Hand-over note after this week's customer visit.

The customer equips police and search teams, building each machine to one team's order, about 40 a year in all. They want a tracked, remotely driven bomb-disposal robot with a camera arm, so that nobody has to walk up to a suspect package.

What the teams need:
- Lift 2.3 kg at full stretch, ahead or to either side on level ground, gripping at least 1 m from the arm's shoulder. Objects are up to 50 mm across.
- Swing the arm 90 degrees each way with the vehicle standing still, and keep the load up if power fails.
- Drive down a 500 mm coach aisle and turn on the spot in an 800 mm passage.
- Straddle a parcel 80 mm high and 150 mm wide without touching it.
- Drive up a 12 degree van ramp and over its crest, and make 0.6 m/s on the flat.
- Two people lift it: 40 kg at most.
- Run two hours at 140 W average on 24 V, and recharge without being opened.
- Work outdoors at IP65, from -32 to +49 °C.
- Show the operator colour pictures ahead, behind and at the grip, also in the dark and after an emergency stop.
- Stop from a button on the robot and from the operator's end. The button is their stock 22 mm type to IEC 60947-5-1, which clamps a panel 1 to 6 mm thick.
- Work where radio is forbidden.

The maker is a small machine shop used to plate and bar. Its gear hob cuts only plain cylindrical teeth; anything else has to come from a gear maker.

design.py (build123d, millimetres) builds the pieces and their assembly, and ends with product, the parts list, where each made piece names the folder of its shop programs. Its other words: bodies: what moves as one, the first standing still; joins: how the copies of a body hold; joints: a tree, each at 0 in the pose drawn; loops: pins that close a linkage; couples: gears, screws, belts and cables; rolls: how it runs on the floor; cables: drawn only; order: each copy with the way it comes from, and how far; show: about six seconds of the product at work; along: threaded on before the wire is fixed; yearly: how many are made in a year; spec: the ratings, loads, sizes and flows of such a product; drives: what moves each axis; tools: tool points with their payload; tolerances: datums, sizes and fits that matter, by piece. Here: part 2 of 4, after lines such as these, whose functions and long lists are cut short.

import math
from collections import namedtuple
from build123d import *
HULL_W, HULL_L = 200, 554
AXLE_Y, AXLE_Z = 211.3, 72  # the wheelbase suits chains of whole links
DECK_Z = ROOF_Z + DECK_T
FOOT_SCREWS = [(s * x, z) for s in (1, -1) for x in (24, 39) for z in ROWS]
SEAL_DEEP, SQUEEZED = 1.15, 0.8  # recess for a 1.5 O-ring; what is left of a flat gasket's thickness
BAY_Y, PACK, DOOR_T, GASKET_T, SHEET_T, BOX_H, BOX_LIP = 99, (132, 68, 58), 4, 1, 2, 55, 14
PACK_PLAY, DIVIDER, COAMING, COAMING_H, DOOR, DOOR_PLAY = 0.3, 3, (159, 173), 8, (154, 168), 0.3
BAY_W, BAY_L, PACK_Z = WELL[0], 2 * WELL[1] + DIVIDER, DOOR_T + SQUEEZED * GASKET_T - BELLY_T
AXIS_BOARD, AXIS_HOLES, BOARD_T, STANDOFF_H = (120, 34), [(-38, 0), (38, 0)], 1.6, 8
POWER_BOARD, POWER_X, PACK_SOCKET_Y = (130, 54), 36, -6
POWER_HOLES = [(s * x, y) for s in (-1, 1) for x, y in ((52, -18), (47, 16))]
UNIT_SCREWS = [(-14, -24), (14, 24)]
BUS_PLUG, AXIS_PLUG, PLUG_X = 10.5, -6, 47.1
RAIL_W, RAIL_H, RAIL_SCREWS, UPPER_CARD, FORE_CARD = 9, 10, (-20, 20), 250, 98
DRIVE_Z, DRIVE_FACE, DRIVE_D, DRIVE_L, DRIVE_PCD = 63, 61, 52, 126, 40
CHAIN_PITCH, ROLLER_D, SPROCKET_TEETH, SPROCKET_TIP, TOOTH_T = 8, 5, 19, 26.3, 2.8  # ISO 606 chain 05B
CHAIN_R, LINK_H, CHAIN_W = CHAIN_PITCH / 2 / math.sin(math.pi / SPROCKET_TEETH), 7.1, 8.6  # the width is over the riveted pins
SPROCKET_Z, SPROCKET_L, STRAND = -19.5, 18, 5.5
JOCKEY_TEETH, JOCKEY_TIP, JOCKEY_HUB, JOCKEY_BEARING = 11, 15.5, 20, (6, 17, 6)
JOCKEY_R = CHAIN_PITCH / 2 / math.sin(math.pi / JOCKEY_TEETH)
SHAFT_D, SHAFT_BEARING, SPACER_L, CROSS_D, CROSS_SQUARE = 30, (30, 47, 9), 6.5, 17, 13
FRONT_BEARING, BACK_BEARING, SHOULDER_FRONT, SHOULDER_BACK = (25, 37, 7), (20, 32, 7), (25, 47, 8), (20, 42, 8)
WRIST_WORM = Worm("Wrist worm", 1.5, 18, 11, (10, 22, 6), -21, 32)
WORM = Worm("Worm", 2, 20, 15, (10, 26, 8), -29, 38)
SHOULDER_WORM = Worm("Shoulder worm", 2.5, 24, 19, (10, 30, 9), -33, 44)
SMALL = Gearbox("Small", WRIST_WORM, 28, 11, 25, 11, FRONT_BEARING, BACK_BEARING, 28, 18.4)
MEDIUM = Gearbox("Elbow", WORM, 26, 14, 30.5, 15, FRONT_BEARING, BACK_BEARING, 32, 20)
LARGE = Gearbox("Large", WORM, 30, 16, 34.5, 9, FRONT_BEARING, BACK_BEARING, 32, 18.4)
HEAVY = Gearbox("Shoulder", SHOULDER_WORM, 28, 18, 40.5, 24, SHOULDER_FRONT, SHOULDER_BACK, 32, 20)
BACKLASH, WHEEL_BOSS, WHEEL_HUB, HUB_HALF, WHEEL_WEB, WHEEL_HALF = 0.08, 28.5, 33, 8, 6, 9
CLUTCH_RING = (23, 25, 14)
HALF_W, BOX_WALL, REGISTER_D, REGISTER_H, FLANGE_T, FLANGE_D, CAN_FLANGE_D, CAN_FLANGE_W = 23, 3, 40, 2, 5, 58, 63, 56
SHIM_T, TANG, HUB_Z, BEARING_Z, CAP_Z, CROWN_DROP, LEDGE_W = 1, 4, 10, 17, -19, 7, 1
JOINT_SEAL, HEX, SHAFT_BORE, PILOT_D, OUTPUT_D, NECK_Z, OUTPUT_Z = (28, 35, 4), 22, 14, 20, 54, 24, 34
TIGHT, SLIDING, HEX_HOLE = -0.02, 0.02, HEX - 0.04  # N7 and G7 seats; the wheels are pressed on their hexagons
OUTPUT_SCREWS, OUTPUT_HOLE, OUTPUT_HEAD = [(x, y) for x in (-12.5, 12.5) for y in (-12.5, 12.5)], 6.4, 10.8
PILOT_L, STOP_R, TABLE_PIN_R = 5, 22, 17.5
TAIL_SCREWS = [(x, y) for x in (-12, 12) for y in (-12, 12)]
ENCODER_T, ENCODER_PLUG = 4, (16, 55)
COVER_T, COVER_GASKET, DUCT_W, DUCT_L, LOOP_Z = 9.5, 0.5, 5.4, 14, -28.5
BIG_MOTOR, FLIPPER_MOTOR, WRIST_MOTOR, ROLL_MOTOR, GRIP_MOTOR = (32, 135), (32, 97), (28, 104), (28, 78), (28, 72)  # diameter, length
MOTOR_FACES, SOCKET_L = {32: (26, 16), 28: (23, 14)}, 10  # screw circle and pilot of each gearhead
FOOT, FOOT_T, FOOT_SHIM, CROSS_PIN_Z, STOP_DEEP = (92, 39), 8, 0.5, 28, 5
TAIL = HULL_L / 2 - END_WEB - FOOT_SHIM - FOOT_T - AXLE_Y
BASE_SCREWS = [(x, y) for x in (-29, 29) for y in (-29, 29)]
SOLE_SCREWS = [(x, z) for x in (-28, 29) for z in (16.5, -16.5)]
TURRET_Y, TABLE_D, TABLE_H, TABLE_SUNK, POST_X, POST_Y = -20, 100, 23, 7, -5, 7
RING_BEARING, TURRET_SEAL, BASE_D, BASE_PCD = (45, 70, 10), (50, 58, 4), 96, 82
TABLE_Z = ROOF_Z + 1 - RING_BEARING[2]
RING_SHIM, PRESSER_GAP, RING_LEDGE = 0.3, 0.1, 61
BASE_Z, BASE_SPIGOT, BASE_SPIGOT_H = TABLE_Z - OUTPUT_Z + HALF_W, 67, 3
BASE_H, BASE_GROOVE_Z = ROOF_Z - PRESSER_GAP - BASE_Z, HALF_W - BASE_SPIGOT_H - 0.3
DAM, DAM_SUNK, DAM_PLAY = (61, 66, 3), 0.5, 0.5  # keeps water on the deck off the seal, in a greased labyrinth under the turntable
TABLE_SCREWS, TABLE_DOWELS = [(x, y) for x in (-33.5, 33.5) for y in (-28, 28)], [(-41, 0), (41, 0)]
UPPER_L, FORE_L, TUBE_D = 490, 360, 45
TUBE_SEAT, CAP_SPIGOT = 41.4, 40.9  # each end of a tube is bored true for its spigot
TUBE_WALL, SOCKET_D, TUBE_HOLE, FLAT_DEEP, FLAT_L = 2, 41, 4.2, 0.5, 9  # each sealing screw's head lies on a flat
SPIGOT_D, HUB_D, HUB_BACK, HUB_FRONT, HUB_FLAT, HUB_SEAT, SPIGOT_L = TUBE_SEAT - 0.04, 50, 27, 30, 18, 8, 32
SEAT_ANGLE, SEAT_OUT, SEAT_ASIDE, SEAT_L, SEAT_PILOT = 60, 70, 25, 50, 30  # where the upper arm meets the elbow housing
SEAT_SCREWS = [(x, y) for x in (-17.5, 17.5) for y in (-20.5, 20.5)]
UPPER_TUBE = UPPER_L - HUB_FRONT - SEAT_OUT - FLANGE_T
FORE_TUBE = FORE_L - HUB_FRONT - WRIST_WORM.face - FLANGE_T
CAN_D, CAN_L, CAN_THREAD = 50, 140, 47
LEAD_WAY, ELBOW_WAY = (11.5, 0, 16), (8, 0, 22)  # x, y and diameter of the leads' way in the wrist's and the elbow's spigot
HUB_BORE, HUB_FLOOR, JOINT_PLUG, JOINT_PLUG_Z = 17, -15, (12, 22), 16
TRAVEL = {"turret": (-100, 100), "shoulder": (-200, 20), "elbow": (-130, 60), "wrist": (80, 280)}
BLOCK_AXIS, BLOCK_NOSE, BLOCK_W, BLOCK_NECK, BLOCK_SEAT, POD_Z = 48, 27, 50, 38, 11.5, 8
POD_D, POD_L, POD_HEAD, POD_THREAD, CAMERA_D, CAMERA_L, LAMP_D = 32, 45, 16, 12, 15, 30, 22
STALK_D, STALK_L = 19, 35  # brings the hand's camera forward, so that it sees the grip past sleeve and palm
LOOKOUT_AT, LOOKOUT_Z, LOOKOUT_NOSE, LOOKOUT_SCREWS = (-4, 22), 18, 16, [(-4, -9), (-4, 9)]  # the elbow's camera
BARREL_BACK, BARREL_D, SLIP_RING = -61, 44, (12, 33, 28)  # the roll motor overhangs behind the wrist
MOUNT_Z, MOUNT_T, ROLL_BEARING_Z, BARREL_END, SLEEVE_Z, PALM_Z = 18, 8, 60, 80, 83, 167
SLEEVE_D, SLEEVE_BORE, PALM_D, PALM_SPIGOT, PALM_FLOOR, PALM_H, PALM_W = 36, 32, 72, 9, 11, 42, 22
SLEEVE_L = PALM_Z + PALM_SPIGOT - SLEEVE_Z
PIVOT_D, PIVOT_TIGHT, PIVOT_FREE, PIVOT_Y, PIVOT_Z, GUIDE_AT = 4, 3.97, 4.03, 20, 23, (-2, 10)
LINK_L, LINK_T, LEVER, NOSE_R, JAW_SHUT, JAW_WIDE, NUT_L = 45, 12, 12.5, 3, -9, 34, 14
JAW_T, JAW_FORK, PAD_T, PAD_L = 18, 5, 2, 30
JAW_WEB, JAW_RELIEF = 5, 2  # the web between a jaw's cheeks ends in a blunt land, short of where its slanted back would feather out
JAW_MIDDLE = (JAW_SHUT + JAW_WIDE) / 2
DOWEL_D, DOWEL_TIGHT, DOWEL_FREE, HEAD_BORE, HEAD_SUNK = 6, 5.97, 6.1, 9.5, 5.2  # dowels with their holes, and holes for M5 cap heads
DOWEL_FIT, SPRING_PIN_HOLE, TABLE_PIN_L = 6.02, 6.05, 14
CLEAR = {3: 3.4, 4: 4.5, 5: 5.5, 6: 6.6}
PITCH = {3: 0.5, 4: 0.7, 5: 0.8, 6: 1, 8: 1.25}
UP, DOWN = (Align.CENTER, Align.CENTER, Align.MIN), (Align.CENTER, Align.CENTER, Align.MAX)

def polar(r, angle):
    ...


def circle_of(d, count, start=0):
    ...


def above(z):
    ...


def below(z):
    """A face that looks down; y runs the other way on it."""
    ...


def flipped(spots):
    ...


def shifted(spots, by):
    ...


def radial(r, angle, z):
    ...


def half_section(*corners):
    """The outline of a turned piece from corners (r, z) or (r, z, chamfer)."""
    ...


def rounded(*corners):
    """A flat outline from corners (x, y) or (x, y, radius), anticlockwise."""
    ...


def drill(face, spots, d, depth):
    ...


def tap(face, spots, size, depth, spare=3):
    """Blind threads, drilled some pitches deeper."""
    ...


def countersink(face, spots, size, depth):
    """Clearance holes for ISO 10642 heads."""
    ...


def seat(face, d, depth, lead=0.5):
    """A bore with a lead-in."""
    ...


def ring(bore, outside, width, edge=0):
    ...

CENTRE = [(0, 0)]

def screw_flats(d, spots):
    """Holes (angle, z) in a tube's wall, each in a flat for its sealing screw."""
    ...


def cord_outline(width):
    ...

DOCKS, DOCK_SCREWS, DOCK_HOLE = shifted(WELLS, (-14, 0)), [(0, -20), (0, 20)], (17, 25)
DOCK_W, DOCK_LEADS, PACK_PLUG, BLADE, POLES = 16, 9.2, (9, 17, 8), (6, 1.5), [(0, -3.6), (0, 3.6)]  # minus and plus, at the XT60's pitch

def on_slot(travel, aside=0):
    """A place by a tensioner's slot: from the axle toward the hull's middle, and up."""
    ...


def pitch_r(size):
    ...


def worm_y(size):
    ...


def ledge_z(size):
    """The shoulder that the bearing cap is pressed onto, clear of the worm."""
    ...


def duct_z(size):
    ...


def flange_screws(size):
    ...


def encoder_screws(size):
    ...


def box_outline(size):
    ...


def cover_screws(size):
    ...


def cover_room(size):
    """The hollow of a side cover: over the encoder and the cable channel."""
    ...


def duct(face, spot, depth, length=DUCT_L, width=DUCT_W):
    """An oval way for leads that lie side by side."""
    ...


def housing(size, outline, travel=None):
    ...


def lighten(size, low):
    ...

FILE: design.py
def make_flipper_housing():
    with BuildSketch() as outline:
        add(box_outline(LARGE))
        with Locations((-TAIL / 2, 0)):
            Rectangle(TAIL, 36)
        fillet(outline.vertices().filter_by(lambda v: abs(abs(v.Y) - 18) < 0.1 and v.X > 1 - TAIL), 9)
    with BuildPart() as part:
        add(housing(LARGE, outline.sketch))
        lighten(LARGE, 23)
        tap(Plane((-TAIL, 0, 0), (0, 0, 1), (-1, 0, 0)), TAIL_SCREWS, 5, 9.5)
    return part.part


def make_turret_housing():
    with BuildPart() as part:
        add(housing(LARGE, box_outline(LARGE), TRAVEL["turret"]))
        lighten(LARGE, 36)
        add(Pos(0, 0, BASE_GROOVE_Z) * ring(BASE_SPIGOT - 10, BASE_SPIGOT, HALF_W), mode=Mode.SUBTRACT)  # the register of the turret's base
        tap(above(HALF_W), BASE_SCREWS, 5, 11.5, spare=2)
    return part.part


BREATHER, BREATHER_THREAD = Plane((-12, -HEAVY.cap_r - BOX_WALL, -2), (1, 0, 0), (0, -1, 0)), 8
SOLE = Plane((0, worm_y(HEAVY) + HALF_W, 0), (0, 0, 1), (0, 1, 0))


def make_shoulder_housing():
    with BuildPart() as part:
        add(housing(HEAVY, box_outline(HEAVY), TRAVEL["shoulder"]))
        tap(SOLE, [(z, x) for x, z in SOLE_SCREWS], 5, 9.3)
        duct(SOLE, (duct_z(HEAVY), -POST_Y), 10)
        drill(BREATHER, CENTRE, BREATHER_THREAD, 12)  # M8 x 1
    return part.part


ARM_SEAT = Plane(Rot(0, 0, SEAT_ANGLE) * Pos(SEAT_OUT, SEAT_ASIDE) * Rot(0, 90, 0))
SEAT_HOLLOW, SEAT_DUCTS = 16, [((15.9, 0), 16, 22, 9), ((17.2, 0), 30, 20, 6.4)]  # each duct's place, depth, length and width


def make_elbow_housing():
    h, face, top = MEDIUM.cap_r + BOX_WALL, WORM.face, worm_y(MEDIUM) + HALF_W
    far = ARM_SEAT.from_local_coords((0, SEAT_L / 2))
    ridge = far.Y - (face - far.X) / math.tan(math.radians(SEAT_ANGLE))
    outline = rounded((-h, -h, MEDIUM.corner), (face, -h, MEDIUM.corner), (face, ridge), (far.X, far.Y), (-h, top, 9))
    with BuildPart() as part:
        add(housing(MEDIUM, outline, TRAVEL["elbow"]))
        lighten(MEDIUM, 27.5)
        tap(ARM_SEAT, SEAT_SCREWS, 4, 8.1)
        drill(ARM_SEAT, CENTRE, SEAT_PILOT, SEAT_HOLLOW)
        for oval in SEAT_DUCTS:
            duct(ARM_SEAT, *oval)
    return part.part


WRIST_FRONT, GREASE_PORTS = Plane((-SMALL.cap_r - BOX_WALL, 0, 0), (0, 0, 1), (-1, 0, 0)), [(4.5, -11), (4.5, 11)]
PLUG_L = 4  # each plug's collar seats and seals on the housing, and its tip stays inside the wall


def make_wrist_housing():
    with BuildPart() as part:
        add(housing(SMALL, box_outline(SMALL), TRAVEL["wrist"]))
        lighten(SMALL, 27.5)
        drill(WRIST_FRONT, GREASE_PORTS, 6, 10)
        with BuildSketch(WRIST_FRONT), Locations((-8, 10)), GridLocations(5, 0, 3, 1):
            SlotOverall(14, 2.4, rotation=90)
        extrude(amount=-1.2, mode=Mode.SUBTRACT)
    return part.part


def cap(size):  # pressed home on the housing's ledge, and trapped by the cover's rim
    r, bore, nose, ledge = size.cap_r + 0.04, (size.back[1] + TIGHT) / 2, size.cap_r - LEDGE_W - 0.2, ledge_z(size)
    with BuildPart() as part:
        revolve(half_section((bore - 1.5, CAP_Z), (size.cap_r - 2, CAP_Z), (size.cap_r - 2, -HALF_W), (r, -HALF_W), (r, ledge - 0.8), (r - 0.25, ledge),
                             (nose, ledge), (nose + HUB_Z + ledge, -HUB_Z),  # the bevel clears the worm
                             (bore, -HUB_Z, 0.5), (bore, -BEARING_Z), (bore - 1.5, -BEARING_Z)))
        drill(below(CAP_Z), encoder_screws(size), 3, -HUB_Z - CAP_Z)
    return part.part


def make_small_bearing_cap():
    return cap(SMALL)


def make_elbow_bearing_cap():
    return cap(MEDIUM)


def make_large_bearing_cap():
    return cap(LARGE)


def make_shoulder_bearing_cap():
    return cap(HEAVY)


def cover(size):
    with BuildPart() as part:
        extrude(box_outline(size), -COVER_T)
        fillet(part.edges().group_by(Axis.Z)[0], 3)
        extrude(cover_room(size), 2 - COVER_T, mode=Mode.SUBTRACT)
        countersink(below(-COVER_T), flipped(cover_screws(size)), 3, COVER_T)
    return part.part


def make_shoulder_cover():
    return cover(HEAVY)


def make_wrist_cover():
    return cover(SMALL)


def make_open_cover():
    with BuildPart() as part:
        add(cover(LARGE))
        drill(Plane.XY, CENTRE, CROSS_D + 2, COVER_T)
    return part.part


def make_elbow_cover():
    with BuildPart() as part:
        add(cover(MEDIUM))
        drill(Plane.XY, [LOOKOUT_AT], 9, COVER_T)
        drill(Plane.XY, shifted(LOOKOUT_SCREWS, LOOKOUT_AT), CLEAR[3], COVER_T)
    return part.part


def cover_gasket(size):
    with BuildPart() as part:
        extrude(box_outline(size), COVER_GASKET)
        extrude(cover_room(size), COVER_GASKET, mode=Mode.SUBTRACT)
        drill(above(COVER_GASKET), cover_screws(size), CLEAR[3], COVER_GASKET)
    return part.part


def make_small_gasket():
    return cover_gasket(SMALL)


def make_elbow_gasket():
    return cover_gasket(MEDIUM)


def make_large_gasket():
    return cover_gasket(LARGE)


def make_shoulder_gasket():
    return cover_gasket(HEAVY)


WORM_SLOT, FLANK = 5.3, math.tan(math.radians(20))
JOURNAL_PLAY = 0.02  # the far journal slides into its bearing, which can't pass the wheel and so waits in the housing


def worm_ends(worm):
    """Where the near journal begins and ends."""
    return worm.face - REGISTER_H - SHIM_T - worm.bearing[2], worm.face - REGISTER_H - 0.5


def worm_blank(worm, stock=0):
    r, tip, far, (near, end) = worm.bearing[0] / 2 + stock, worm.d / 2 + worm.module, worm.floor + worm.bearing[2], worm_ends(worm)
    slip = r - JOURNAL_PLAY / 2
    with BuildPart() as part:
        revolve(half_section((0, worm.floor), (slip, worm.floor, 0.5 + stock), (slip, far), (6.5, far), (6.5, -worm.half), (tip, -worm.half, worm.module),
                             (tip, worm.half, worm.module), (6.5, worm.half), (6.5, near), (r, near), (r, end, 0.5 + stock), (0, end)))
    return part.part


def threaded_worm(worm):  # single start, right hand, case-hardened and polished; it runs in synthetic worm gear grease for -40 C
    lead, root, tip = math.pi * worm.module, worm.d / 2 - 1.25 * worm.module, worm.d / 2 + worm.module
    gap = lambda at: lead / 4 + (at - worm.d / 2) * FLANK
    groove = half_section((root, -gap(root)), (tip + 0.3, -gap(tip + 0.3)), (tip + 0.3, gap(tip + 0.3)), (root, gap(root)))
    turn = Solid.sweep(groove, Edge.make_helix(lead, lead, worm.d / 2), is_frenet=True)
    with BuildPart() as part:
        add(worm_blank(worm))
        for k in range(-3, 3):
            add(Pos(0, 0, k * lead) * turn, mode=Mode.SUBTRACT)
        with Locations((0, 0, worm_ends(worm)[1])):
            Box(2 * tip, TANG + 0.1, WORM_SLOT, align=DOWN, mode=Mode.SUBTRACT)
    return part.part


def make_wrist_worm():
    return threaded_worm(WRIST_WORM)


def make_worm():
    return threaded_worm(WORM)


def make_shoulder_worm():
    return threaded_worm(SHOULDER_WORM)


def wheel_r(size):
    return pitch_r(size) + 1.5 * size.worm.module


def throat_r(size):
    return size.worm.d / 2 - size.worm.module


def worm_reach(size, z):
    """How near the wheel's axis the worm's tip comes at this height."""
    return worm_y(size) - math.sqrt((size.worm.d / 2 + size.worm.module) ** 2 - z ** 2)


def flank_angle(size, radius, z, side):
    """How far from the middle of a gap the worm's thread sweeps, at this radius and height, as it rolls through the wheel."""
    module, reach = size.worm.module, math.acos(worm_reach(size, z) / radius)

    def swept(turn):
        y = worm_y(size) - radius * math.cos(turn)
        thread = math.pi * module / 4 - (math.hypot(y, z) - size.worm.d / 2) * FLANK + side * module / 2 * math.atan2(z, y)
        return turn + (thread + BACKLASH / 2 - radius * math.sin(turn)) / pitch_r(size)

    return side * math.degrees(max(swept(reach * k / 20) for k in range(-20, 21)))


def gear_outline(size, z):
    """The wheel's section at this height, with a gap toward the worm."""
    module, low = size.worm.module, worm_reach(size, z)
    tip = min(wheel_r(size), worm_y(size) - math.sqrt(max(throat_r(size) ** 2 - z ** 2, 0)))
    radii = [low + (tip - low) * k / 3 for k in range(4)]
    fall, climb = ([(r, flank_angle(size, max(r, low + module / 5), z, side)) for r in radii] for side in (-1, 1))
    root, onward = (low - module / 3, (fall[0][1] + climb[0][1]) / 2), (tip, fall[-1][1] + 360 / size.teeth)
    edges = []
    for k in range(size.teeth):
        at = lambda *spots: [Vector(*polar(r, 90 + 360 * k / size.teeth + angle), z) for r, angle in spots]
        edges += [Edge.make_spline(at(*fall[::-1]), parameters=range(4)), Edge.make_three_point_arc(*at(fall[0], root, climb[0])),
                  Edge.make_spline(at(*climb), parameters=range(4)), Edge.make_line(*at(climb[-1], onward))]
    return Wire(edges)


def worm_wheel(size, clutch=False):  # in one piece, from a gear maker: teeth that wrap round the worm take a worm hob
    rim, h = pitch_r(size) - 3.25 * size.worm.module, size.width / 2
    edge = math.sqrt(throat_r(size) ** 2 - (worm_y(size) - wheel_r(size)) ** 2)
    with BuildPart() as part:
        for low, high, count in ((-h, -edge, 2), (-edge, edge, 4), (edge, h, 2)):
            add(Solid.make_loft([gear_outline(size, low + (high - low) * k / count) for k in range(count + 1)]))
        Cylinder(WHEEL_BOSS / 2, 2 * WHEEL_HALF)
        for face in (below(-WHEEL_HALF), above(WHEEL_HALF)):
            seat(face, CLUTCH_RING[1] if clutch else HEX_HOLE, WHEEL_HALF, 0.4)
        for s in (1, -1) if size in (LARGE, HEAVY) else ():  # a web between hub and rim; the hub's face is set back from the bearing's seal
            hollow = (WHEEL_HUB / 2, WHEEL_WEB / 2), (rim, WHEEL_WEB / 2), (rim, HUB_Z), (WHEEL_BOSS / 2, HUB_Z), (WHEEL_BOSS / 2, HUB_HALF), (WHEEL_HUB / 2, HUB_HALF)
            revolve(half_section(*[(r, s * z) for r, z in hollow]), mode=Mode.SUBTRACT)
        if not clutch:
            with BuildSketch():
                RegularPolygon(HEX_HOLE / 2, 6, major_radius=False)
            extrude(amount=WHEEL_HALF, both=True, mode=Mode.SUBTRACT)
    return part.part


def make_wheel_spacer():
    return ring(20.1, 23.4, HUB_Z - WHEEL_HALF)


def make_front_spacer():
    return ring(25.1, WHEEL_BOSS, HUB_Z - WHEEL_HALF)


def make_clutch_collar():  # shuts the clutch's ring in, and centres the wheel and keeps it in its place while it slips
    face, land, flange = -CLUTCH_RING[2] / 2, CLUTCH_RING[1] / 2 - 0.03, -WHEEL_HALF - 0.03
    with BuildPart() as part:
        revolve(half_section((10.03, -HUB_Z), (11.7, -HUB_Z), (11.7, 0.4 - HUB_Z), (14, 0.4 - HUB_Z), (14, flange), (land, flange), (land, face, 0.3), (10.03, face)))
    return part.part


def shaft_tail(bore, shoulder):
    """The back journal with its DIN 471 groove and the encoder's seat."""
    r, end = BACK_BEARING[0] / 2, CAP_Z - ENCODER_T
    return (bore / 2, end, 0.4), (r, end, 0.4), (r, -BEARING_Z - 1.3), (r - 0.5, -BEARING_Z - 1.3), (r - 0.5, -BEARING_Z), (r, -BEARING_Z), (r, shoulder)


def make_joint_shaft():
    r, land, pilot = FRONT_BEARING[0] / 2, JOINT_SEAL[0] / 2, PILOT_D / 2 - 0.02
    with BuildPart() as part:
        revolve(half_section(*shaft_tail(SHAFT_BORE, -WHEEL_HALF), (r, -WHEEL_HALF, 0.4), (r, BEARING_Z), (land, BEARING_Z, 0.3), (land, NECK_Z), (OUTPUT_D / 2, NECK_Z, 0.5),
                             (OUTPUT_D / 2, OUTPUT_Z, 0.5), (pilot, OUTPUT_Z), (pilot, OUTPUT_Z + PILOT_L, 0.5), (SHAFT_BORE / 2, OUTPUT_Z + PILOT_L, 0.5)))
        with BuildSketch(above(HUB_Z)):
            Circle(r + 1)
            RegularPolygon(HEX / 2, 6, major_radius=False, mode=Mode.SUBTRACT)
        extrude(amount=-2 * HUB_Z, mode=Mode.SUBTRACT)
        drill(above(OUTPUT_Z), OUTPUT_SCREWS, 6, OUTPUT_Z - NECK_Z)
        drill(above(OUTPUT_Z), [(TABLE_PIN_R, 0)], SPRING_PIN_HOLE, TABLE_PIN_L / 2)
        drill(above(OUTPUT_Z), [(-STOP_R, 0)], DOWEL_TIGHT, OUTPUT_Z - NECK_Z)
    return part.part


def make_flipper_hub():  # the wheel is centred on the land beside the clutch's ring
    r, land, bore, bed, h = FRONT_BEARING[0] / 2, JOINT_SEAL[0] / 2, CROSS_D + 0.03, CLUTCH_RING[0] / 2, CLUTCH_RING[2] / 2
    with BuildPart() as part:
        revolve(half_section(*shaft_tail(bore, -h), (bed, -h, 0.4), (bed, h + 0.2), (r - 0.03, h + 0.2, 0.3), (r - 0.03, WHEEL_HALF), (r, HUB_Z), (r, BEARING_Z),
                             (land, BEARING_Z, 0.3), (land, OUTPUT_Z, 0.5), (bore / 2, OUTPUT_Z, 0.5)))
        drill(radial(land, 0, CROSS_PIN_Z), CENTRE, 6, 2 * land)
    return part.part


def lead_slot(size, less=0):
    """Where the leads pass a flange beside the motor."""
    with BuildSketch() as slot:
        SlotArc(Edge.make_circle(-duct_z(size), start_angle=-12, end_angle=12), DUCT_W - less)
    return slot.sketch


def motor_flange(size, square, sleeve=(), outside=FLANGE_D):
    pcd, pilot = MOTOR_FACES[size.motor]
    r, rim = REGISTER_D / 2 - 0.02, outside / 2
    with BuildPart() as part:
        revolve(half_section((pilot / 2 + 0.02, -REGISTER_H), (r, -REGISTER_H, 0.3), (r, 0), (rim, 0), (rim, FLANGE_T), *sleeve, (pilot / 2 + 0.02, FLANGE_T, 0.3)))
        Box(square, square, 100, mode=Mode.INTERSECT)
        drill(above(FLANGE_T), flange_screws(size), CLEAR[3], FLANGE_T)
        countersink(below(-REGISTER_H), circle_of(pcd, 4, 45), 3, REGISTER_H + FLANGE_T)
        extrude(lead_slot(size), FLANGE_T, both=True, mode=Mode.SUBTRACT)
    return part.part


def make_motor_plate():
    return motor_flange(LARGE, 2 * HALF_W - 0.4)


def make_can_flange():
    r, z = CAN_THREAD / 2, FLANGE_T
    return motor_flange(HEAVY, CAN_FLANGE_W, [(r - 0.9, z), (r - 0.9, z + 2.5), (r, z + 2.5), (r, z + 12, 0.7), (r - 2.1, z + 12), (r - 2.1, z)], CAN_FLANGE_D)


def make_wrist_flange():
    r, z = SPIGOT_D / 2, FLANGE_T
    with BuildPart() as part:
        add(motor_flange(SMALL, TUBE_D, [(r, z), (r, z + SPIGOT_L, 0.5), (16, z + SPIGOT_L), (16, z)]))
        drill(above(z + SPIGOT_L), [LEAD_WAY[:2]], LEAD_WAY[2], SPIGOT_L)
        for angle in (90, 270):
            drill(radial(r, angle, z + SPIGOT_L / 2), CENTRE, 4, 6)
    return part.part


def make_motor_can():
    r, t = CAN_D / 2, CAN_THREAD / 2
    with BuildPart() as part:
        revolve(half_section((t + 0.3, 0, 0.3), (r, 0), (r, CAN_L, 1.5), (0, CAN_L), (0, CAN_L - 3), (t - 0.6, CAN_L - 3), (t - 0.6, 14), (t, 14), (t, 2.5), (t + 0.3, 2.5)))
    return part.part


def make_gearbox_foot():
    with BuildPart() as part:
        with BuildSketch():
            RectangleRounded(*FOOT, 5)
        extrude(amount=FOOT_T)
        countersink(above(FOOT_T), TAIL_SCREWS, 5, FOOT_T)
        drill(above(FOOT_T), FOOT_SCREWS, 5, FOOT_T)
    return part.part


def make_foot_shim():  # its thickness is picked by gauging, to bring the gearbox in line with the needle cups
    with BuildPart() as part:
        with BuildSketch():
            RectangleRounded(*FOOT, 5)
        extrude(amount=FOOT_SHIM)
        drill(above(FOOT_SHIM), FOOT_SCREWS, CLEAR[5], FOOT_SHIM)
    return part.part


# ---------------------------------------------------------------- turret and arm
def make_turret_shim():
    return ring(RING_LEDGE, RING_BEARING[1] - 0.2, RING_SHIM)


def make_turret_dam():
    return ring(*DAM)


def make_turret_base():  # its spigot centres the bearing's seat on the gearbox
    bore, ledge, inner, spigot = RING_BEARING[1] / 2, OUTPUT_Z - HALF_W, RING_LEDGE / 2, BASE_SPIGOT / 2 - 0.01
    with BuildPart() as part:
        revolve(half_section((inner, -BASE_SPIGOT_H), (spigot, -BASE_SPIGOT_H, 0.5), (spigot, 0), (BASE_D / 2, 0, 0.5), (BASE_D / 2, BASE_H, 0.5),
                             (bore, BASE_H, 0.5), (bore, ledge), (inner, ledge)))
        drill(above(BASE_H), BASE_SCREWS, CLEAR[5], BASE_H)
        drill(above(BASE_H), BASE_SCREWS, HEAD_BORE, HEAD_SUNK)
        tap(above(BASE_H), circle_of(BASE_PCD, 8, 22.5), 4, 8.5)
    return part.part


def output_seat(face, depth, grip):
    """What meets a joint shaft's flange: pilot bore, O-ring recess, dowel hole and screw holes."""
    drill(face, CENTRE, PILOT_D, depth)
    drill(face, CENTRE, PILOT_D + 4, SEAL_DEEP)
    drill(face, [(-STOP_R, 0)], DOWEL_FIT, 9.6)
    drill(face, [(-STOP_R, 0)], DOWEL_D - 0.2, 11)
    with Locations(face), Locations((-STOP_R, 0, -11)):
        Cone(0, DOWEL_D / 2 - 0.1, 1.05, align=DOWN, mode=Mode.SUBTRACT)
    drill(face, OUTPUT_SCREWS, OUTPUT_HOLE, grip)


def make_turntable():
    r, z = RING_BEARING[0] / 2, RING_BEARING[2]
    with BuildPart() as part:
        revolve(half_section((0, 0), (r, 0, 0.5), (r, z), (25, z, 0.5), (25, TABLE_H - 8), (TABLE_D / 2, TABLE_H - 8, 0.5), (TABLE_D / 2, TABLE_H, 1), (0, TABLE_H)))
        seat(below(0), PILOT_D + 0.1, TABLE_H, 0.3)  # its bearing centres it; the play takes up what the base's register leaves
        add(Pos(0, 0, DECK_Z - TABLE_Z) * ring(DAM[0] - 2, DAM[1] + 2, DAM[2] - DAM_SUNK + DAM_PLAY), mode=Mode.SUBTRACT)
        drill(below(0), flipped([(0, TABLE_PIN_R)]), SPRING_PIN_HOLE, TABLE_PIN_L / 2 + 0.5)
        drill(above(TABLE_H), OUTPUT_SCREWS, OUTPUT_HOLE, TABLE_H)
        drill(above(TABLE_H), OUTPUT_SCREWS, OUTPUT_HEAD, TABLE_SUNK)
        drill(above(TABLE_H), [(PILOT_D / 2, 0)], 13, 14)
        drill(above(TABLE_H), TABLE_SCREWS, 5, 8)
        drill(above(TABLE_H), TABLE_DOWELS, DOWEL_TIGHT, 8)
    return part.part


SOLE_SPOTS = [(POST_X - z, POST_Y + x) for x, z in SOLE_SCREWS]


def make_shoulder_foot():
    with BuildPart() as part:
        with BuildSketch():
            Circle(TABLE_D / 2 - 1)
            with Locations((0, POST_Y)):
                Rectangle(TABLE_D, 2 * (HEAVY.cap_r + BOX_WALL), mode=Mode.INTERSECT)
            RectangleRounded(33, 13, 3.5, mode=Mode.SUBTRACT)
        extrude(amount=FOOT_T)
        drill(above(FOOT_T), TABLE_SCREWS, CLEAR[5], FOOT_T)
        drill(above(FOOT_T), TABLE_DOWELS, DOWEL_FREE, FOOT_T)
        countersink(below(0), flipped(SOLE_SPOTS), 5, FOOT_T)
    return part.part


def link_hub_blank():
    r, end = HUB_D / 2, HUB_FRONT + SPIGOT_L
    with BuildPart() as part:
        revolve(half_section((0, -HUB_BACK), (r, -HUB_BACK), (r, HUB_FRONT, 1), (SPIGOT_D / 2, HUB_FRONT), (SPIGOT_D / 2, end, 0.8),
                             (16.4, end, 0.5), (16.4, 20), (HUB_BORE / 2, 20), (HUB_BORE / 2, HUB_FLOOR), (0, HUB_FLOOR)))
        fillet(part.edges().filter_by(GeomType.CIRCLE).sort_by(Axis.Z)[0], 6)
    return part.part


def make_link_hub():
    r = HUB_D / 2
    with BuildPart() as part:
        add(link_hub_blank())
        with Locations((HUB_FLAT, 0, OUTPUT_D / 2 + 0.5)):
            Box(r, HUB_D, 2 * HUB_D, align=(Align.MIN, Align.CENTER, Align.MAX), mode=Mode.SUBTRACT)
        output_seat(radial(HUB_FLAT, 0, 0), HUB_FLAT + 8, HUB_D)
        drill(radial(r, 180, 0), OUTPUT_SCREWS, OUTPUT_HEAD, r - HUB_SEAT)
        for angle in (90, 270):
            drill(radial(SPIGOT_D / 2, angle, HUB_FRONT + SPIGOT_L / 2), CENTRE, 4, 5)
    return part.part


def tube_holes(length, card):
    return [(angle, z) for angle in (90, 270) for z in (SPIGOT_L / 2, length - SPIGOT_L / 2)] + [(90, card + z) for z in RAIL_SCREWS]


def arm_tube(length, card):
    r, bore = TUBE_D / 2, TUBE_D / 2 - TUBE_WALL
    with BuildPart() as part:
        revolve(half_section((bore, 0), (r, 0), (r, length), (bore, length)))
        for end in (below(0), above(length)):
            seat(end, TUBE_SEAT, SPIGOT_L + 1, 0.4)
        screw_flats(TUBE_D, tube_holes(length, card))
    return part.part


def make_upper_arm_tube():
    return arm_tube(UPPER_TUBE, UPPER_CARD)


def make_forearm_tube():
    return arm_tube(FORE_TUBE, FORE_CARD)


def elbow_socket_blank():
    r, pilot, end = SPIGOT_D / 2, SEAT_PILOT / 2 - 0.03, FLANGE_T + SPIGOT_L
    with BuildPart() as part:
        revolve(half_section((13, -2), (pilot, -2, 0.4), (pilot, 0), (32, 0), (32, FLANGE_T), (r, FLANGE_T), (r, end, 0.8), (16, end, 0.5), (16, FLANGE_T), (13, FLANGE_T)))
    return part.part


def make_elbow_socket():
    r = SPIGOT_D / 2
    with BuildPart() as part:
        add(elbow_socket_blank())
        with BuildSketch():
            RectangleRounded(TUBE_D, SEAT_L, 5)
        extrude(amount=2 * SPIGOT_L, both=True, mode=Mode.INTERSECT)
        drill(above(FLANGE_T), SEAT_SCREWS, CLEAR[4], FLANGE_T)
        drill(above(FLANGE_T + SPIGOT_L), [ELBOW_WAY[:2]], ELBOW_WAY[2], 2 * SPIGOT_L)
        for angle in (90, 270):
            drill(radial(r, angle, FLANGE_T + SPIGOT_L / 2), CENTRE, 4, 6)
    return part.part


def make_board_rail():
    with BuildPart() as part:
        with BuildSketch():
            RectangleRounded(86, RAIL_W, 2)
        extrude(amount=RAIL_H - 3)
        with Locations(*AXIS_HOLES):
            Cylinder(3.25, RAIL_H, align=UP)
        drill(above(RAIL_H), AXIS_HOLES, 3, RAIL_H)
        drill(above(RAIL_H), [(x, 0) for x in RAIL_SCREWS], 4, RAIL_H)
    return part.part


# ---------------------------------------------------------------- cameras and hand
def camera_pod(stalk):
    r, t, lamp, eye, front = POD_D / 2, POD_THREAD / 2, LAMP_D / 2 + 0.05, CAMERA_D / 2 + 0.05, stalk + POD_L
    back = [(STALK_D / 2, 0), (STALK_D / 2, front - POD_HEAD), (r, front - POD_HEAD, 3)]
    with BuildPart() as part:
        revolve(half_section((3, -9), (t, -9, 0.7), (t, -2), (t - 0.7, -2), (t - 0.7, 0), *back, (r, front, 1), (lamp, front, 0.3), (lamp, front - 3),
                             (eye, front - 3, 0.3), (eye, stalk + 12), (6.5, stalk + 12), (6.5, 4), (3, 4)))
    return part.part


def make_camera_pod():
    return camera_pod(0)


def make_hand_camera_pod():
    return camera_pod(STALK_L)


BLOCK_TOP, MOUNT_SCREW_Z, CAP_SCREW_Z = BLOCK_AXIS + BLOCK_W / 2, MOUNT_Z + MOUNT_T / 2, BARREL_BACK + PALM_SPIGOT / 2


def make_camera_block():
    """It stands on the wrist's flange, and its ring holds the hand's barrel."""
    half = [(BLOCK_NECK / 2, 0), (BLOCK_NECK / 2, BLOCK_AXIS - 18, 9), (BLOCK_W / 2, BLOCK_AXIS - 8, 9), (BLOCK_W / 2, BLOCK_TOP, 20)]
    with BuildPart() as part:
        extrude(Plane.YZ * rounded(*half, *[(-c[0], *c[1:]) for c in reversed(half)]), BLOCK_NOSE, both=True)
        seat(radial(BLOCK_NOSE, 0, BLOCK_AXIS), BARREL_D, 2 * BLOCK_NOSE)
        output_seat(below(0), 18, BLOCK_SEAT)
        drill(below(0), CENTRE, SHAFT_BORE, BLOCK_AXIS)
        drill(above(BLOCK_TOP), OUTPUT_SCREWS, OUTPUT_HEAD, BLOCK_TOP - BLOCK_SEAT)
        drill(radial(BLOCK_W / 2, 90, BLOCK_AXIS), [(0, MOUNT_SCREW_Z)], TUBE_HOLE, BLOCK_W)
        drill(radial(BLOCK_NOSE, 0, POD_Z), CENTRE, POD_THREAD - 1, BLOCK_NOSE - 5)
        drill(radial(BLOCK_NOSE, 0, POD_Z), CENTRE, POD_THREAD, 10)
    return part.part


def make_camera_bracket():
    with BuildPart() as part:
        extrude(rounded((-10, -14, 5), (LOOKOUT_NOSE, -14, 2), (LOOKOUT_NOSE, 14, 2), (-10, 14, 5)), LOOKOUT_Z + 11)
        fillet(part.edges().group_by(Axis.Z)[-1], 1.5)
        drill(below(0), CENTRE, 9, LOOKOUT_Z + 4)
        tap(below(0), LOOKOUT_SCREWS, 3, 5)
        drill(radial(LOOKOUT_NOSE, 0, LOOKOUT_Z), CENTRE, POD_THREAD - 1, LOOKOUT_NOSE)
        drill(radial(LOOKOUT_NOSE, 0, LOOKOUT_Z), CENTRE, POD_THREAD, 10)
    return part.part


ROLL_SEAL_Z = ROLL_BEARING_Z + 2 * FRONT_BEARING[2]
ROLL_LEAD_R, SPINDLE_LEAD = 15.7, polar(8.3, -45)


def make_hand_barrel():
    r, tail, bore = TUBE_D / 2, BARREL_D / 2 - 0.03, FRONT_BEARING[1] / 2
    with BuildPart() as part:
        revolve(half_section((SOCKET_D / 2, BARREL_BACK, 0.3), (tail, BARREL_BACK, 0.3), (tail, BLOCK_NOSE), (r + 0.8, BLOCK_NOSE), (r + 0.8, BLOCK_NOSE + 3), (r, BLOCK_NOSE + 4),
                             (r, BARREL_END, 0.8), (JOINT_SEAL[1] / 2, BARREL_END, 0.5), (JOINT_SEAL[1] / 2, ROLL_SEAL_Z), (bore, ROLL_SEAL_Z),
                             (bore, MOUNT_Z - 1, 0.8), (SOCKET_D / 2, MOUNT_Z - 1)))
        drill(radial(r, 0, 0), CENTRE, SHAFT_BORE, 6)
        for angle in (90, 270):
            drill(radial(r, angle, MOUNT_SCREW_Z), CENTRE, TUBE_HOLE, 6)
        screw_flats(BARREL_D, [(90, CAP_SCREW_Z), (270, CAP_SCREW_Z)])
    return part.part


def make_barrel_cap():  # the hand's leads are plugged behind it
    r = CAP_SPIGOT / 2
    with BuildPart() as part:
        revolve(half_section((0, -2), (BARREL_D / 2 - 0.1, -2, 1), (BARREL_D / 2 - 0.1, 0), (r, 0), (r, PALM_SPIGOT, 0.5), (16, PALM_SPIGOT), (16, 0), (0, 0)))
        for angle in (90, 270):
            drill(radial(r, angle, PALM_SPIGOT / 2), CENTRE, 4, 6)
    return part.part


def make_roll_motor_mount():
    pcd, pilot = MOTOR_FACES[ROLL_MOTOR[0]]
    r, end = FRONT_BEARING[1] / 2 - 0.03, ROLL_BEARING_Z - MOUNT_Z
    with BuildPart() as part:
        revolve(half_section((pilot / 2 + 0.02, 0, 0.3), (r, 0, 0.3), (r, end, 0.4), (16.55, end, 0.3), (16.55, MOUNT_T), (pilot / 2 + 0.02, MOUNT_T)))
        countersink(above(MOUNT_T), circle_of(pcd, 4, 45), 3, MOUNT_T)
        drill(below(0), [(ROLL_LEAD_R, 0)], 3.4, MOUNT_T)
        for angle in (90, 270):
            drill(radial(r, angle, MOUNT_T / 2), CENTRE, 4, r - 5)
    return part.part


def make_roll_spindle():
    r, land, spigot, tail, z = FRONT_BEARING[0] / 2, JOINT_SEAL[0] / 2, SLEEVE_BORE / 2 - 0.05, MOUNT_Z + MOUNT_T - 1, ROLL_BEARING_Z
    with BuildPart() as part:
        revolve(half_section((0, tail), (6, tail, 0.5), (6, z - 4), (r, z - 4, 0.5), (r, z - 1.3), (11.95, z - 1.3), (11.95, z), (r, z), (r, ROLL_SEAL_Z),  # DIN 471 groove
                             (land, ROLL_SEAL_Z, 0.3), (land, BARREL_END + 1), (SLEEVE_D / 2, BARREL_END + 1), (SLEEVE_D / 2, SLEEVE_Z), (spigot, SLEEVE_Z),
                             (spigot, SLEEVE_Z + PALM_SPIGOT, 0.5), (11, SLEEVE_Z + PALM_SPIGOT), (11, ROLL_SEAL_Z + 2), (0, ROLL_SEAL_Z + 2)))
        with Locations((0, 0, tail)):
            Box(12, TANG + 0.1, 6, align=UP, mode=Mode.SUBTRACT)
        drill(above(SLEEVE_Z), [SPINDLE_LEAD], 4.2, SLEEVE_Z + 4 - z)
        for angle in (0, 180):
            drill(radial(spigot, angle, SLEEVE_Z + PALM_SPIGOT / 2), CENTRE, 4, 6)
    return part.part


SLEEVE_SCREWS = [(angle, z) for angle in (0, 180) for z in (PALM_SPIGOT / 2, SLEEVE_L - PALM_SPIGOT / 2)]


def make_gripper_sleeve():
    with BuildPart() as part:
        add(ring(SLEEVE_BORE, SLEEVE_D, SLEEVE_L))
        screw_flats(SLEEVE_D, SLEEVE_SCREWS)
    return part.part


def nut_z(angle):
    """Where the nut stands over the palm's back when the links are at this angle."""
    return PIVOT_Z + polar(LEVER, angle - JAW_MIDDLE)[1]


NUT_STOP_Z = round(nut_z(JAW_WIDE) + NUT_L / 2 + PIVOT_D / 2 + 0.1, 1)
PALM_PINS = [(PIVOT_Z + z, s * (PIVOT_Y + y)) for s in (1, -1) for z, y in ((0, 0), GUIDE_AT)] + [(NUT_STOP_Z, 0)]

def palm_blank():
    bore, spigot = MOTOR_FACES[GRIP_MOTOR[0]][1] / 2, SLEEVE_BORE / 2 - 0.05
    with BuildPart() as part:
        revolve(half_section((bore, 0, 0.3), (spigot, 0, 0.5), (spigot, PALM_SPIGOT), (SLEEVE_D / 2, PALM_SPIGOT), (SLEEVE_D / 2, PALM_FLOOR), (PALM_D / 2, PIVOT_Z - 6),
                             (PALM_D / 2, PIVOT_Z + 2), (12, PALM_H), (bore, PALM_H)))
    return part.part


def make_palm():
    pcd = MOTOR_FACES[GRIP_MOTOR[0]][0]
    with BuildPart() as part:
        add(palm_blank())
        with Locations((0, 0, PALM_FLOOR)):
            Box(LINK_T + 0.2, PALM_D + 2, PALM_H, align=UP, mode=Mode.SUBTRACT)
            with Locations(((PALM_W + PALM_D) / 2, 0), (-(PALM_W + PALM_D) / 2, 0)):
                Box(PALM_D, PALM_D, PALM_H, align=UP, mode=Mode.SUBTRACT)
        countersink(above(PALM_FLOOR), circle_of(pcd, 2, 90), 3, PALM_FLOOR)
        drill(radial(PALM_W / 2, 0, 0), PALM_PINS, PIVOT_TIGHT, PALM_W)
        for angle in (0, 180):
            tap(radial(SLEEVE_BORE / 2, angle, PALM_SPIGOT / 2), CENTRE, 4, 5.7, spare=2)
    return part.part


def jaw_link(width):
    with BuildSketch() as outline:
        with Locations((LINK_L / 2, 0)):
            SlotCenterToCenter(LINK_L, width)
    return outline.sketch


def make_driven_link():
    """With its pivot at the origin and x toward the jaw; the nut works its short lever."""
    with BuildPart() as part:
        with BuildSketch():
            add(jaw_link(9))
            with Locations(Rot(0, 0, -90 - JAW_MIDDLE)):
                Polygon((0, -4), (LEVER, -1.6), (LEVER, 1.6), (0, 4), align=None)
                with Locations((LEVER, 0)):
                    Circle(NOSE_R)
        extrude(amount=LINK_T / 2, both=True)
        drill(above(LINK_T / 2), [(0, 0), (LINK_L, 0)], PIVOT_FREE, LINK_T)
    return part.part


def make_guide_link():
    with BuildPart() as part:
        extrude(jaw_link(7.5), LINK_T / 2, both=True)
        drill(above(LINK_T / 2), [(0, 0), (LINK_L, 0)], PIVOT_FREE, LINK_T)
    return part.part


JAW_FACE = round(PAD_T - PIVOT_Y - polar(LINK_L, JAW_SHUT)[1], 2)


def make_jaw():
    """With the driven link's pin at the origin and x toward the tip."""
    tip, (x, y) = JAW_FORK + PAD_L, GUIDE_AT
    with BuildPart() as part:
        extrude(rounded((-3.5, JAW_FACE, 3), (tip, JAW_FACE), (tip, JAW_FACE + 4, 2), (JAW_FORK + 4, -2, 7), (x + 5, y + 4.5, 4), (x - 5, y + 4.5, 4)), JAW_T / 2, both=True)
        with Locations((JAW_FORK, 0)):
            Box(PAD_L, 2 * PAD_L, LINK_T + 0.2, align=(Align.MAX, Align.CENTER, Align.CENTER), mode=Mode.SUBTRACT)
        with Locations((JAW_FORK, JAW_WEB)):
            Box(JAW_RELIEF, PAD_L, LINK_T + 0.2, align=(Align.MIN, Align.MIN, Align.CENTER), mode=Mode.SUBTRACT)
        drill(above(JAW_T / 2), [(0, 0), GUIDE_AT], PIVOT_TIGHT, JAW_T)
    return part.part


def make_jaw_pad():
    with BuildPart() as part:
        with BuildSketch():
            RectangleRounded(PAD_L, JAW_T, 1)
        extrude(amount=PAD_T)
    return part.part


def make_grip_nut():
    with BuildPart() as part:
        with BuildSketch():
            RectangleRounded(NUT_L, 19, 0.5)
            with Locations((0, 9.3), (0, -9.3)):
                RectangleRounded(2 * NOSE_R + 0.15, 10, 2.2, mode=Mode.SUBTRACT)
        extrude(amount=LINK_T / 2, both=True)
        drill(radial(NUT_L / 2, 0, 0), CENTRE, 6, NUT_L)
    return part.part


# ---------------------------------------------------------------- bought parts, drawn to their outside sizes
def screw(standard, d, length):
    r = d / 2
    with BuildPart() as part:
        if standard == "ISO4762":
            top, key = d, {3: 2.5, 4: 3, 5: 4, 6: 5}[d]
            head = [(r, 0), (0.75 * d + 0.5, 0), (0.75 * d + 0.5, top, 0.1 * d)]
        elif standard == "ISO7380":
            top, key, rim = 0.55 * d, {3: 2, 4: 2.5, 5: 3, 6: 4}[d], min(0.95 * d, 5.25)
            head = [(r, 0), (rim, 0), (rim, 0.15 * top), (0.85 * rim, 0.5 * top), (0.5 * rim, top)]
        else:
            top, key = 0, {3: 2, 4: 2.5, 5: 3}[d]
            head = [(r, -0.62 * d), (1.12 * d, 0)]
        revolve(half_section((0, -length), (r, -length, 0.12 * d), *head, (0, top)))
        with BuildSketch(above(top)):
            RegularPolygon(key / 2, 6, major_radius=False)
        extrude(amount=-0.42 * d, mode=Mode.SUBTRACT)
    return part.part


def grease_plug():
    with BuildPart() as part:
        revolve(half_section((0, -PLUG_L), (3, -PLUG_L, 0.6), (3, 0), (5, 0), (5, 3, 0.5), (0, 3)))
        with BuildSketch(above(3)):
            RegularPolygon(1.5, 6, major_radius=False)
        extrude(amount=-2.5, mode=Mode.SUBTRACT)
    return part.part


def inner_ring(bore, outside, width, share=0.29):
    return ring(bore, bore + share * (outside - bore), width, 0.3)


def outer_ring(bore, outside, width, share=0.29):
    return ring(bore + share * (outside - bore) + 0.2, outside, width, 0.3)


def o_ring(bore, cord):
    with BuildPart() as part:
        Torus((bore + cord) / 2, cord / 2)
    return part.part


def pin(d, length):
    with BuildPart() as part:
        revolve(half_section((0, 0), (d / 2, 0, 0.1 * d), (d / 2, length, 0.1 * d), (0, length)))
    return part.part


def lip_seal(bore, outside, width):
    r, big = bore / 2, outside / 2 + 0.15  # with the press allowance of DIN 3760
    with BuildPart() as part:
        revolve(half_section((r, 0.5), (r + 1.2, 0.5), (r + 1.5, width - 1.2), (big - 1.2, width - 1.2), (big - 1.2, 0), (big, 0, 0.3), (big, width), (r + 0.5, width), (r, 1.5)))
    return part.part


def circlip(groove, outside, width):
    with BuildPart() as part:
        add(ring(groove, outside, width))
        Box(outside, 2, 2 * width, align=(Align.MIN, Align.CENTER, Align.CENTER), mode=Mode.SUBTRACT)
    return part.part


def key(width, length):
    with BuildPart() as part:
        with BuildSketch():
            SlotOverall(length, width)
        extrude(amount=width)
    return part.part


def seal_cord():  # the round cord is drawn with a rectangular section of its height and area
    with BuildPart() as part:
        extrude(cord_outline(2), 2.5)
    return part.part


def slot_bush(size):
    with BuildPart() as part:
        extrude(lead_slot(size) - lead_slot(size, 0.4), REGISTER_H + FLANGE_T, (0, 0, 1))
    return part.part


def chain_wheels(motor, travel):
    """Hub, motor and jockey sprocket, each as centre and pitch radius; the jockey lies outside the loop."""
    return [(Vector(), CHAIN_R), (Vector(motor, DRIVE_Z - AXLE_Z), CHAIN_R), (Vector(on_slot(travel)), -JOCKEY_R)]


def chain_runs(wheels, out=0):
    """Start, end and heading of the straight run from each sprocket to the next, this far outside the pitch line."""
    runs = []
    for (a, ra), (b, rb) in zip(wheels, wheels[1:] + wheels[:1]):
        heading = math.degrees(math.atan2((b - a).Y, (b - a).X) + math.asin((ra - rb) / (b - a).length))
        runs.append((a + polar(ra + out, heading - 90), b + polar(rb + out, heading - 90), heading))
    return runs


def chain_length(wheels):
    runs = chain_runs(wheels)
    wrap = math.radians((runs[1][2] - runs[2][2]) % 360)
    return sum((end - start).length for start, end, _ in runs) + 2 * math.pi * CHAIN_R + wrap * (CHAIN_R + JOCKEY_R)


def chain_face(wheels, out):
    runs = chain_runs(wheels, out)
    with BuildSketch() as inside:
        with BuildLine():
            for (start, end, heading), (onward, _, _) in zip(runs, runs[1:] + runs[:1]):
                Line(start, end)
                TangentArc(end, onward, tangent=polar(1, heading))
        make_face()
    return inside.sketch


def chain(wheels):  # as tensioned when new, with its plates as two plain bands
    with BuildPart() as part:
        extrude(chain_face(wheels, LINK_H / 2) - chain_face(wheels, -LINK_H / 2), CHAIN_W / 2, both=True)
        with BuildSketch():
            for (centre, _), tip in zip(wheels, (SPROCKET_TIP, SPROCKET_TIP, JOCKEY_TIP)):
                with Locations(centre):
                    Circle(tip + 0.025)
            for start, end, heading in chain_runs(wheels):
                with Locations(Pos((start + end) / 2) * Rot(0, 0, heading)):
                    Rectangle((end - start).length - 6, LINK_H + 1)
                    if (rollers := int((end - start).length / CHAIN_PITCH) - 3) > 0:
                        with GridLocations(CHAIN_PITCH, 0, rollers, 1):
                            Circle(ROLLER_D / 2, mode=Mode.SUBTRACT)
        extrude(amount=TOOTH_T / 2 + 0.1, both=True, mode=Mode.SUBTRACT)
    return part.part


def gearmotor(d, length, socket):
    """Its face is at z = 0. Its keyed socket begins at this height on its side, or stands on its far end."""
    pcd, pilot = MOTOR_FACES[d]
    with BuildPart() as part:
        revolve(half_section((0, 8), (4.03, 8), (4.03, -2), (pilot / 2, -2, 0.3), (pilot / 2, 0), (d / 2, 0), (d / 2, 0.4 * length), (d / 2 - 0.5, 0.4 * length),
                             (d / 2 - 0.5, length, 1), (0, length)))
        with Locations((d / 2, 0, socket) if socket < length else (2, 0, length)):
            Box(*((10, 12, SOCKET_L) if socket < length else (12, 13, 8)), align=UP)
        drill(below(0), circle_of(pcd, 4, 45), 3, 7)
    return part.part


def gearmotor_threads(d):
    return [female(3, (x, y, 0), (x, y, 7)) for x, y in circle_of(MOTOR_FACES[d][0], 4, 45)]


def tang_shaft():
    with BuildPart() as part:
        revolve(half_section((0, -12.5), (4, -12.5, 0.3), (4, 8), (0, 8)))
        with Locations((0, TANG / 2 + 2, -6.5), (0, -TANG / 2 - 2, -6.5)):
            Box(8, 4, 6, align=DOWN, mode=Mode.SUBTRACT)
    return part.part


def screw_shaft():
    with BuildPart() as part:
        revolve(half_section((0, -34), (3, -34, 0.5), (3, -9), (4, -9), (4, 8), (0, 8)))
    return part.part


def drive_motor():
    r = DRIVE_D / 2
    with BuildPart() as part:
        revolve(half_section((0, -DRIVE_L), (r - 1, -DRIVE_L, 1.5), (r - 1, -50), (r, -50), (r, 0, 0.5), (16, 0), (16, 3, 0.5), (6.03, 3), (6.03, -12), (0, -12)))
        with Locations((0, -8, -DRIVE_L)):
            Box(22, 14, 9, align=DOWN)
        drill(Plane.XY, circle_of(DRIVE_PCD, 4, 45), 4, 10)
    return part.part


MOTOR_SPROCKET_Z = HULL_W / 2 + SPROCKET_Z - DRIVE_FACE
DRIVE_SHAFT_END = MOTOR_SPROCKET_Z + SPROCKET_L / 2 - 0.2


def drive_motor_shaft():
    shoulder = MOTOR_SPROCKET_Z - SPROCKET_L / 2
    with BuildPart() as part:
        revolve(half_section((0, -12), (6, -12), (6, 3.1), (8, 3.1), (8, shoulder), (6, shoulder), (6, DRIVE_SHAFT_END, 0.4), (0, DRIVE_SHAFT_END)))
        drill(above(DRIVE_SHAFT_END), CENTRE, 4, 13)
        add(radial(6 - 2.5, 0, MOTOR_SPROCKET_Z) * key(4, 14), mode=Mode.SUBTRACT)
    return part.part


def encoder_head(size):
    with BuildPart() as part:
        add(ring(27.2, size.back[1] + 12, ENCODER_T))
        drill(above(ENCODER_T), encoder_screws(size), CLEAR[3], ENCODER_T)
        with Locations((*polar(*ENCODER_PLUG), 0)):
            Box(7, 5, 4, align=DOWN)
    return part.part


def camera():
    with BuildPart() as part:
        revolve(half_section((0, -CAMERA_L - 4), (2.5, -CAMERA_L - 4), (2.5, -CAMERA_L), (CAMERA_D / 2, -CAMERA_L, 0.5), (CAMERA_D / 2, 0), (5.5, 0), (4.5, -1), (0, -0.6)))
    return part.part


def lamp_ring():
    with BuildPart() as part:
        add(Pos(0, 0, -3) * ring(CAMERA_D, LAMP_D, 2.4))
        with Locations(above(-0.6)), PolarLocations((CAMERA_D + LAMP_D) / 4, 10):
            Cylinder(1.3, 0.6, align=UP)
    return part.part


def unit(width, length, height):
    """A cased module with two tapped feet and sockets on its sides."""
    with BuildPart() as part:
        with BuildSketch():
            RectangleRounded(width, length, 3)
        extrude(amount=height)
        with Locations((0, 0, height / 2)):
            Box(width - 10, length + 8, 9)
            Box(width + 6, length - 30, 9)
        drill(above(height), UNIT_SCREWS, 4, height)
    return part.part


def feet(height):
    return [female(4, (x, y, 0), (x, y, height)) for x, y in UNIT_SCREWS]


def battery():
    with BuildPart() as part:
        with BuildSketch():
            RectangleRounded(*PACK[:2], 7)
        extrude(amount=PACK[2])
        Box(70, 50, 8, align=UP, mode=Mode.SUBTRACT)
        Box(70, 14, 1.5, align=UP)  # the pull strap, over a hollow for the fingers
        with Locations((DOCKS[0][0], 0, PACK[2])):
            Box(*PACK_PLUG, align=UP)
            with Locations(*POLES):
                Box(*BLADE, PACK_PLUG[2], align=UP, mode=Mode.SUBTRACT)
    return part.part


def battery_contact():
    with BuildPart() as part:
        with Locations((0, 0, DOCK_LEADS)):
            Box(*BLADE, 10, align=DOWN)
            with Locations((DOCK_W / 2, 0)):
                Box((DOCK_W + BLADE[0]) / 2, BLADE[1], 4, align=(Align.MAX, Align.CENTER, Align.CENTER))
    return part.part


def battery_dock():
    """It hangs on two standoffs of the battery box; a funnel leads the pack's plug up into it."""
    blade = battery_contact()
    with BuildPart() as part:
        with Locations((0, 0, STANDOFF_H)):
            Box(DOCK_W, 48, SHEET_T, align=DOWN)
        with Locations((0, 0, -3)):
            Box(DOCK_W, 24, 15, align=UP)
        with Locations((0, 0, PACK_Z + PACK[2] - COAMING_H - BOX_H)):
            Box(PACK_PLUG[0] + 1, PACK_PLUG[1] + 1, PACK_PLUG[2] + 0.5, align=UP, mode=Mode.SUBTRACT)
        chamfer(part.faces().sort_by(Axis.Z)[0].inner_wires()[0].edges(), 2.5)
        with Locations(*POLES):
            add(blade, mode=Mode.SUBTRACT)
        drill(above(STANDOFF_H), DOCK_SCREWS, CLEAR[3], SHEET_T)
    return part.part


def panel_part(thread, shank, flats, height, *stem):
    """A threaded fitting with a hexagon on the panel's face; stem: (diameter, height) of what stands on it."""
    with BuildPart() as part:
        Cylinder(thread / 2, shank, align=DOWN)
        with BuildSketch():
            RegularPolygon(flats / 2, 6, major_radius=False)
        extrude(amount=height)
        for d, top in stem:
            Cylinder(d / 2, top, align=UP)
    return part.part


def antenna(length, boot):
    with BuildPart() as part:
        revolve(half_section((0, 8), (4, 8), (4, 0), (5.5, 0, 0.5), (5.5, 12), (4.5, 15), (4.5, boot), (2.5, boot + 12), (2.2, length - 10), (3.2, length - 9), (3.2, length, 1.2), (0, length)))
    return part.part


def stop_button():
    with BuildPart() as part:
        revolve(half_section((0, -38), (10, -38), (10, -16), (11, -16), (11, 0), (14, 0), (14, 3), (9, 3), (9, 9), (14.5, 9, 0.5), (14.5, 18, 3), (0, 19)))
    return part.part


def nut(thread, flats, height):
    with BuildPart() as part:
        with BuildSketch():
            RegularPolygon(flats / 2, 6, major_radius=False)
            Circle(thread / 2, mode=Mode.SUBTRACT)
        extrude(amount=height)
    return part.part


def circuit_board(size, holes):
    with BuildPart() as part:
        Box(*size, BOARD_T, align=UP)
        drill(above(BOARD_T), holes, 3.2, BOARD_T)
    return part.part


def make_axis_board():
    pegs = [(s * (PLUG_X + 9.7), y + k * half) for s in (1, -1) for y, half in ((BUS_PLUG, 2.5), (AXIS_PLUG, 5)) for k in (1, -1)]  # Molex Nano-Fit sockets
    with BuildPart() as part:
        add(circuit_board(AXIS_BOARD, AXIS_HOLES))
        drill(above(BOARD_T), pegs, 1.7, BOARD_T)
    return part.part


def make_power_board():
    return circuit_board(POWER_BOARD, POWER_HOLES)


# ---------------------------------------------------------------- parts list
def male(d, start, end, pitch=None):
    return {"male": True, "d": d, "pitch": pitch or PITCH[d], "from": start, "to": end}


def female(d, start, end, pitch=None):
    return {**male(d, start, end, pitch), "male": False}


ALU, HARD_ALU, SHEET_ALU = "aluminium 6061-T6", "aluminium 7075-T6", "aluminium 5052-H32"
BLACK, SLATE, SILVER, BRIGHT, DARK, STEEL = "#17171b paint", "#3d3a48 paint", "#d5d7e2 paint", "aluminium", "black anodised", "stainless steel"
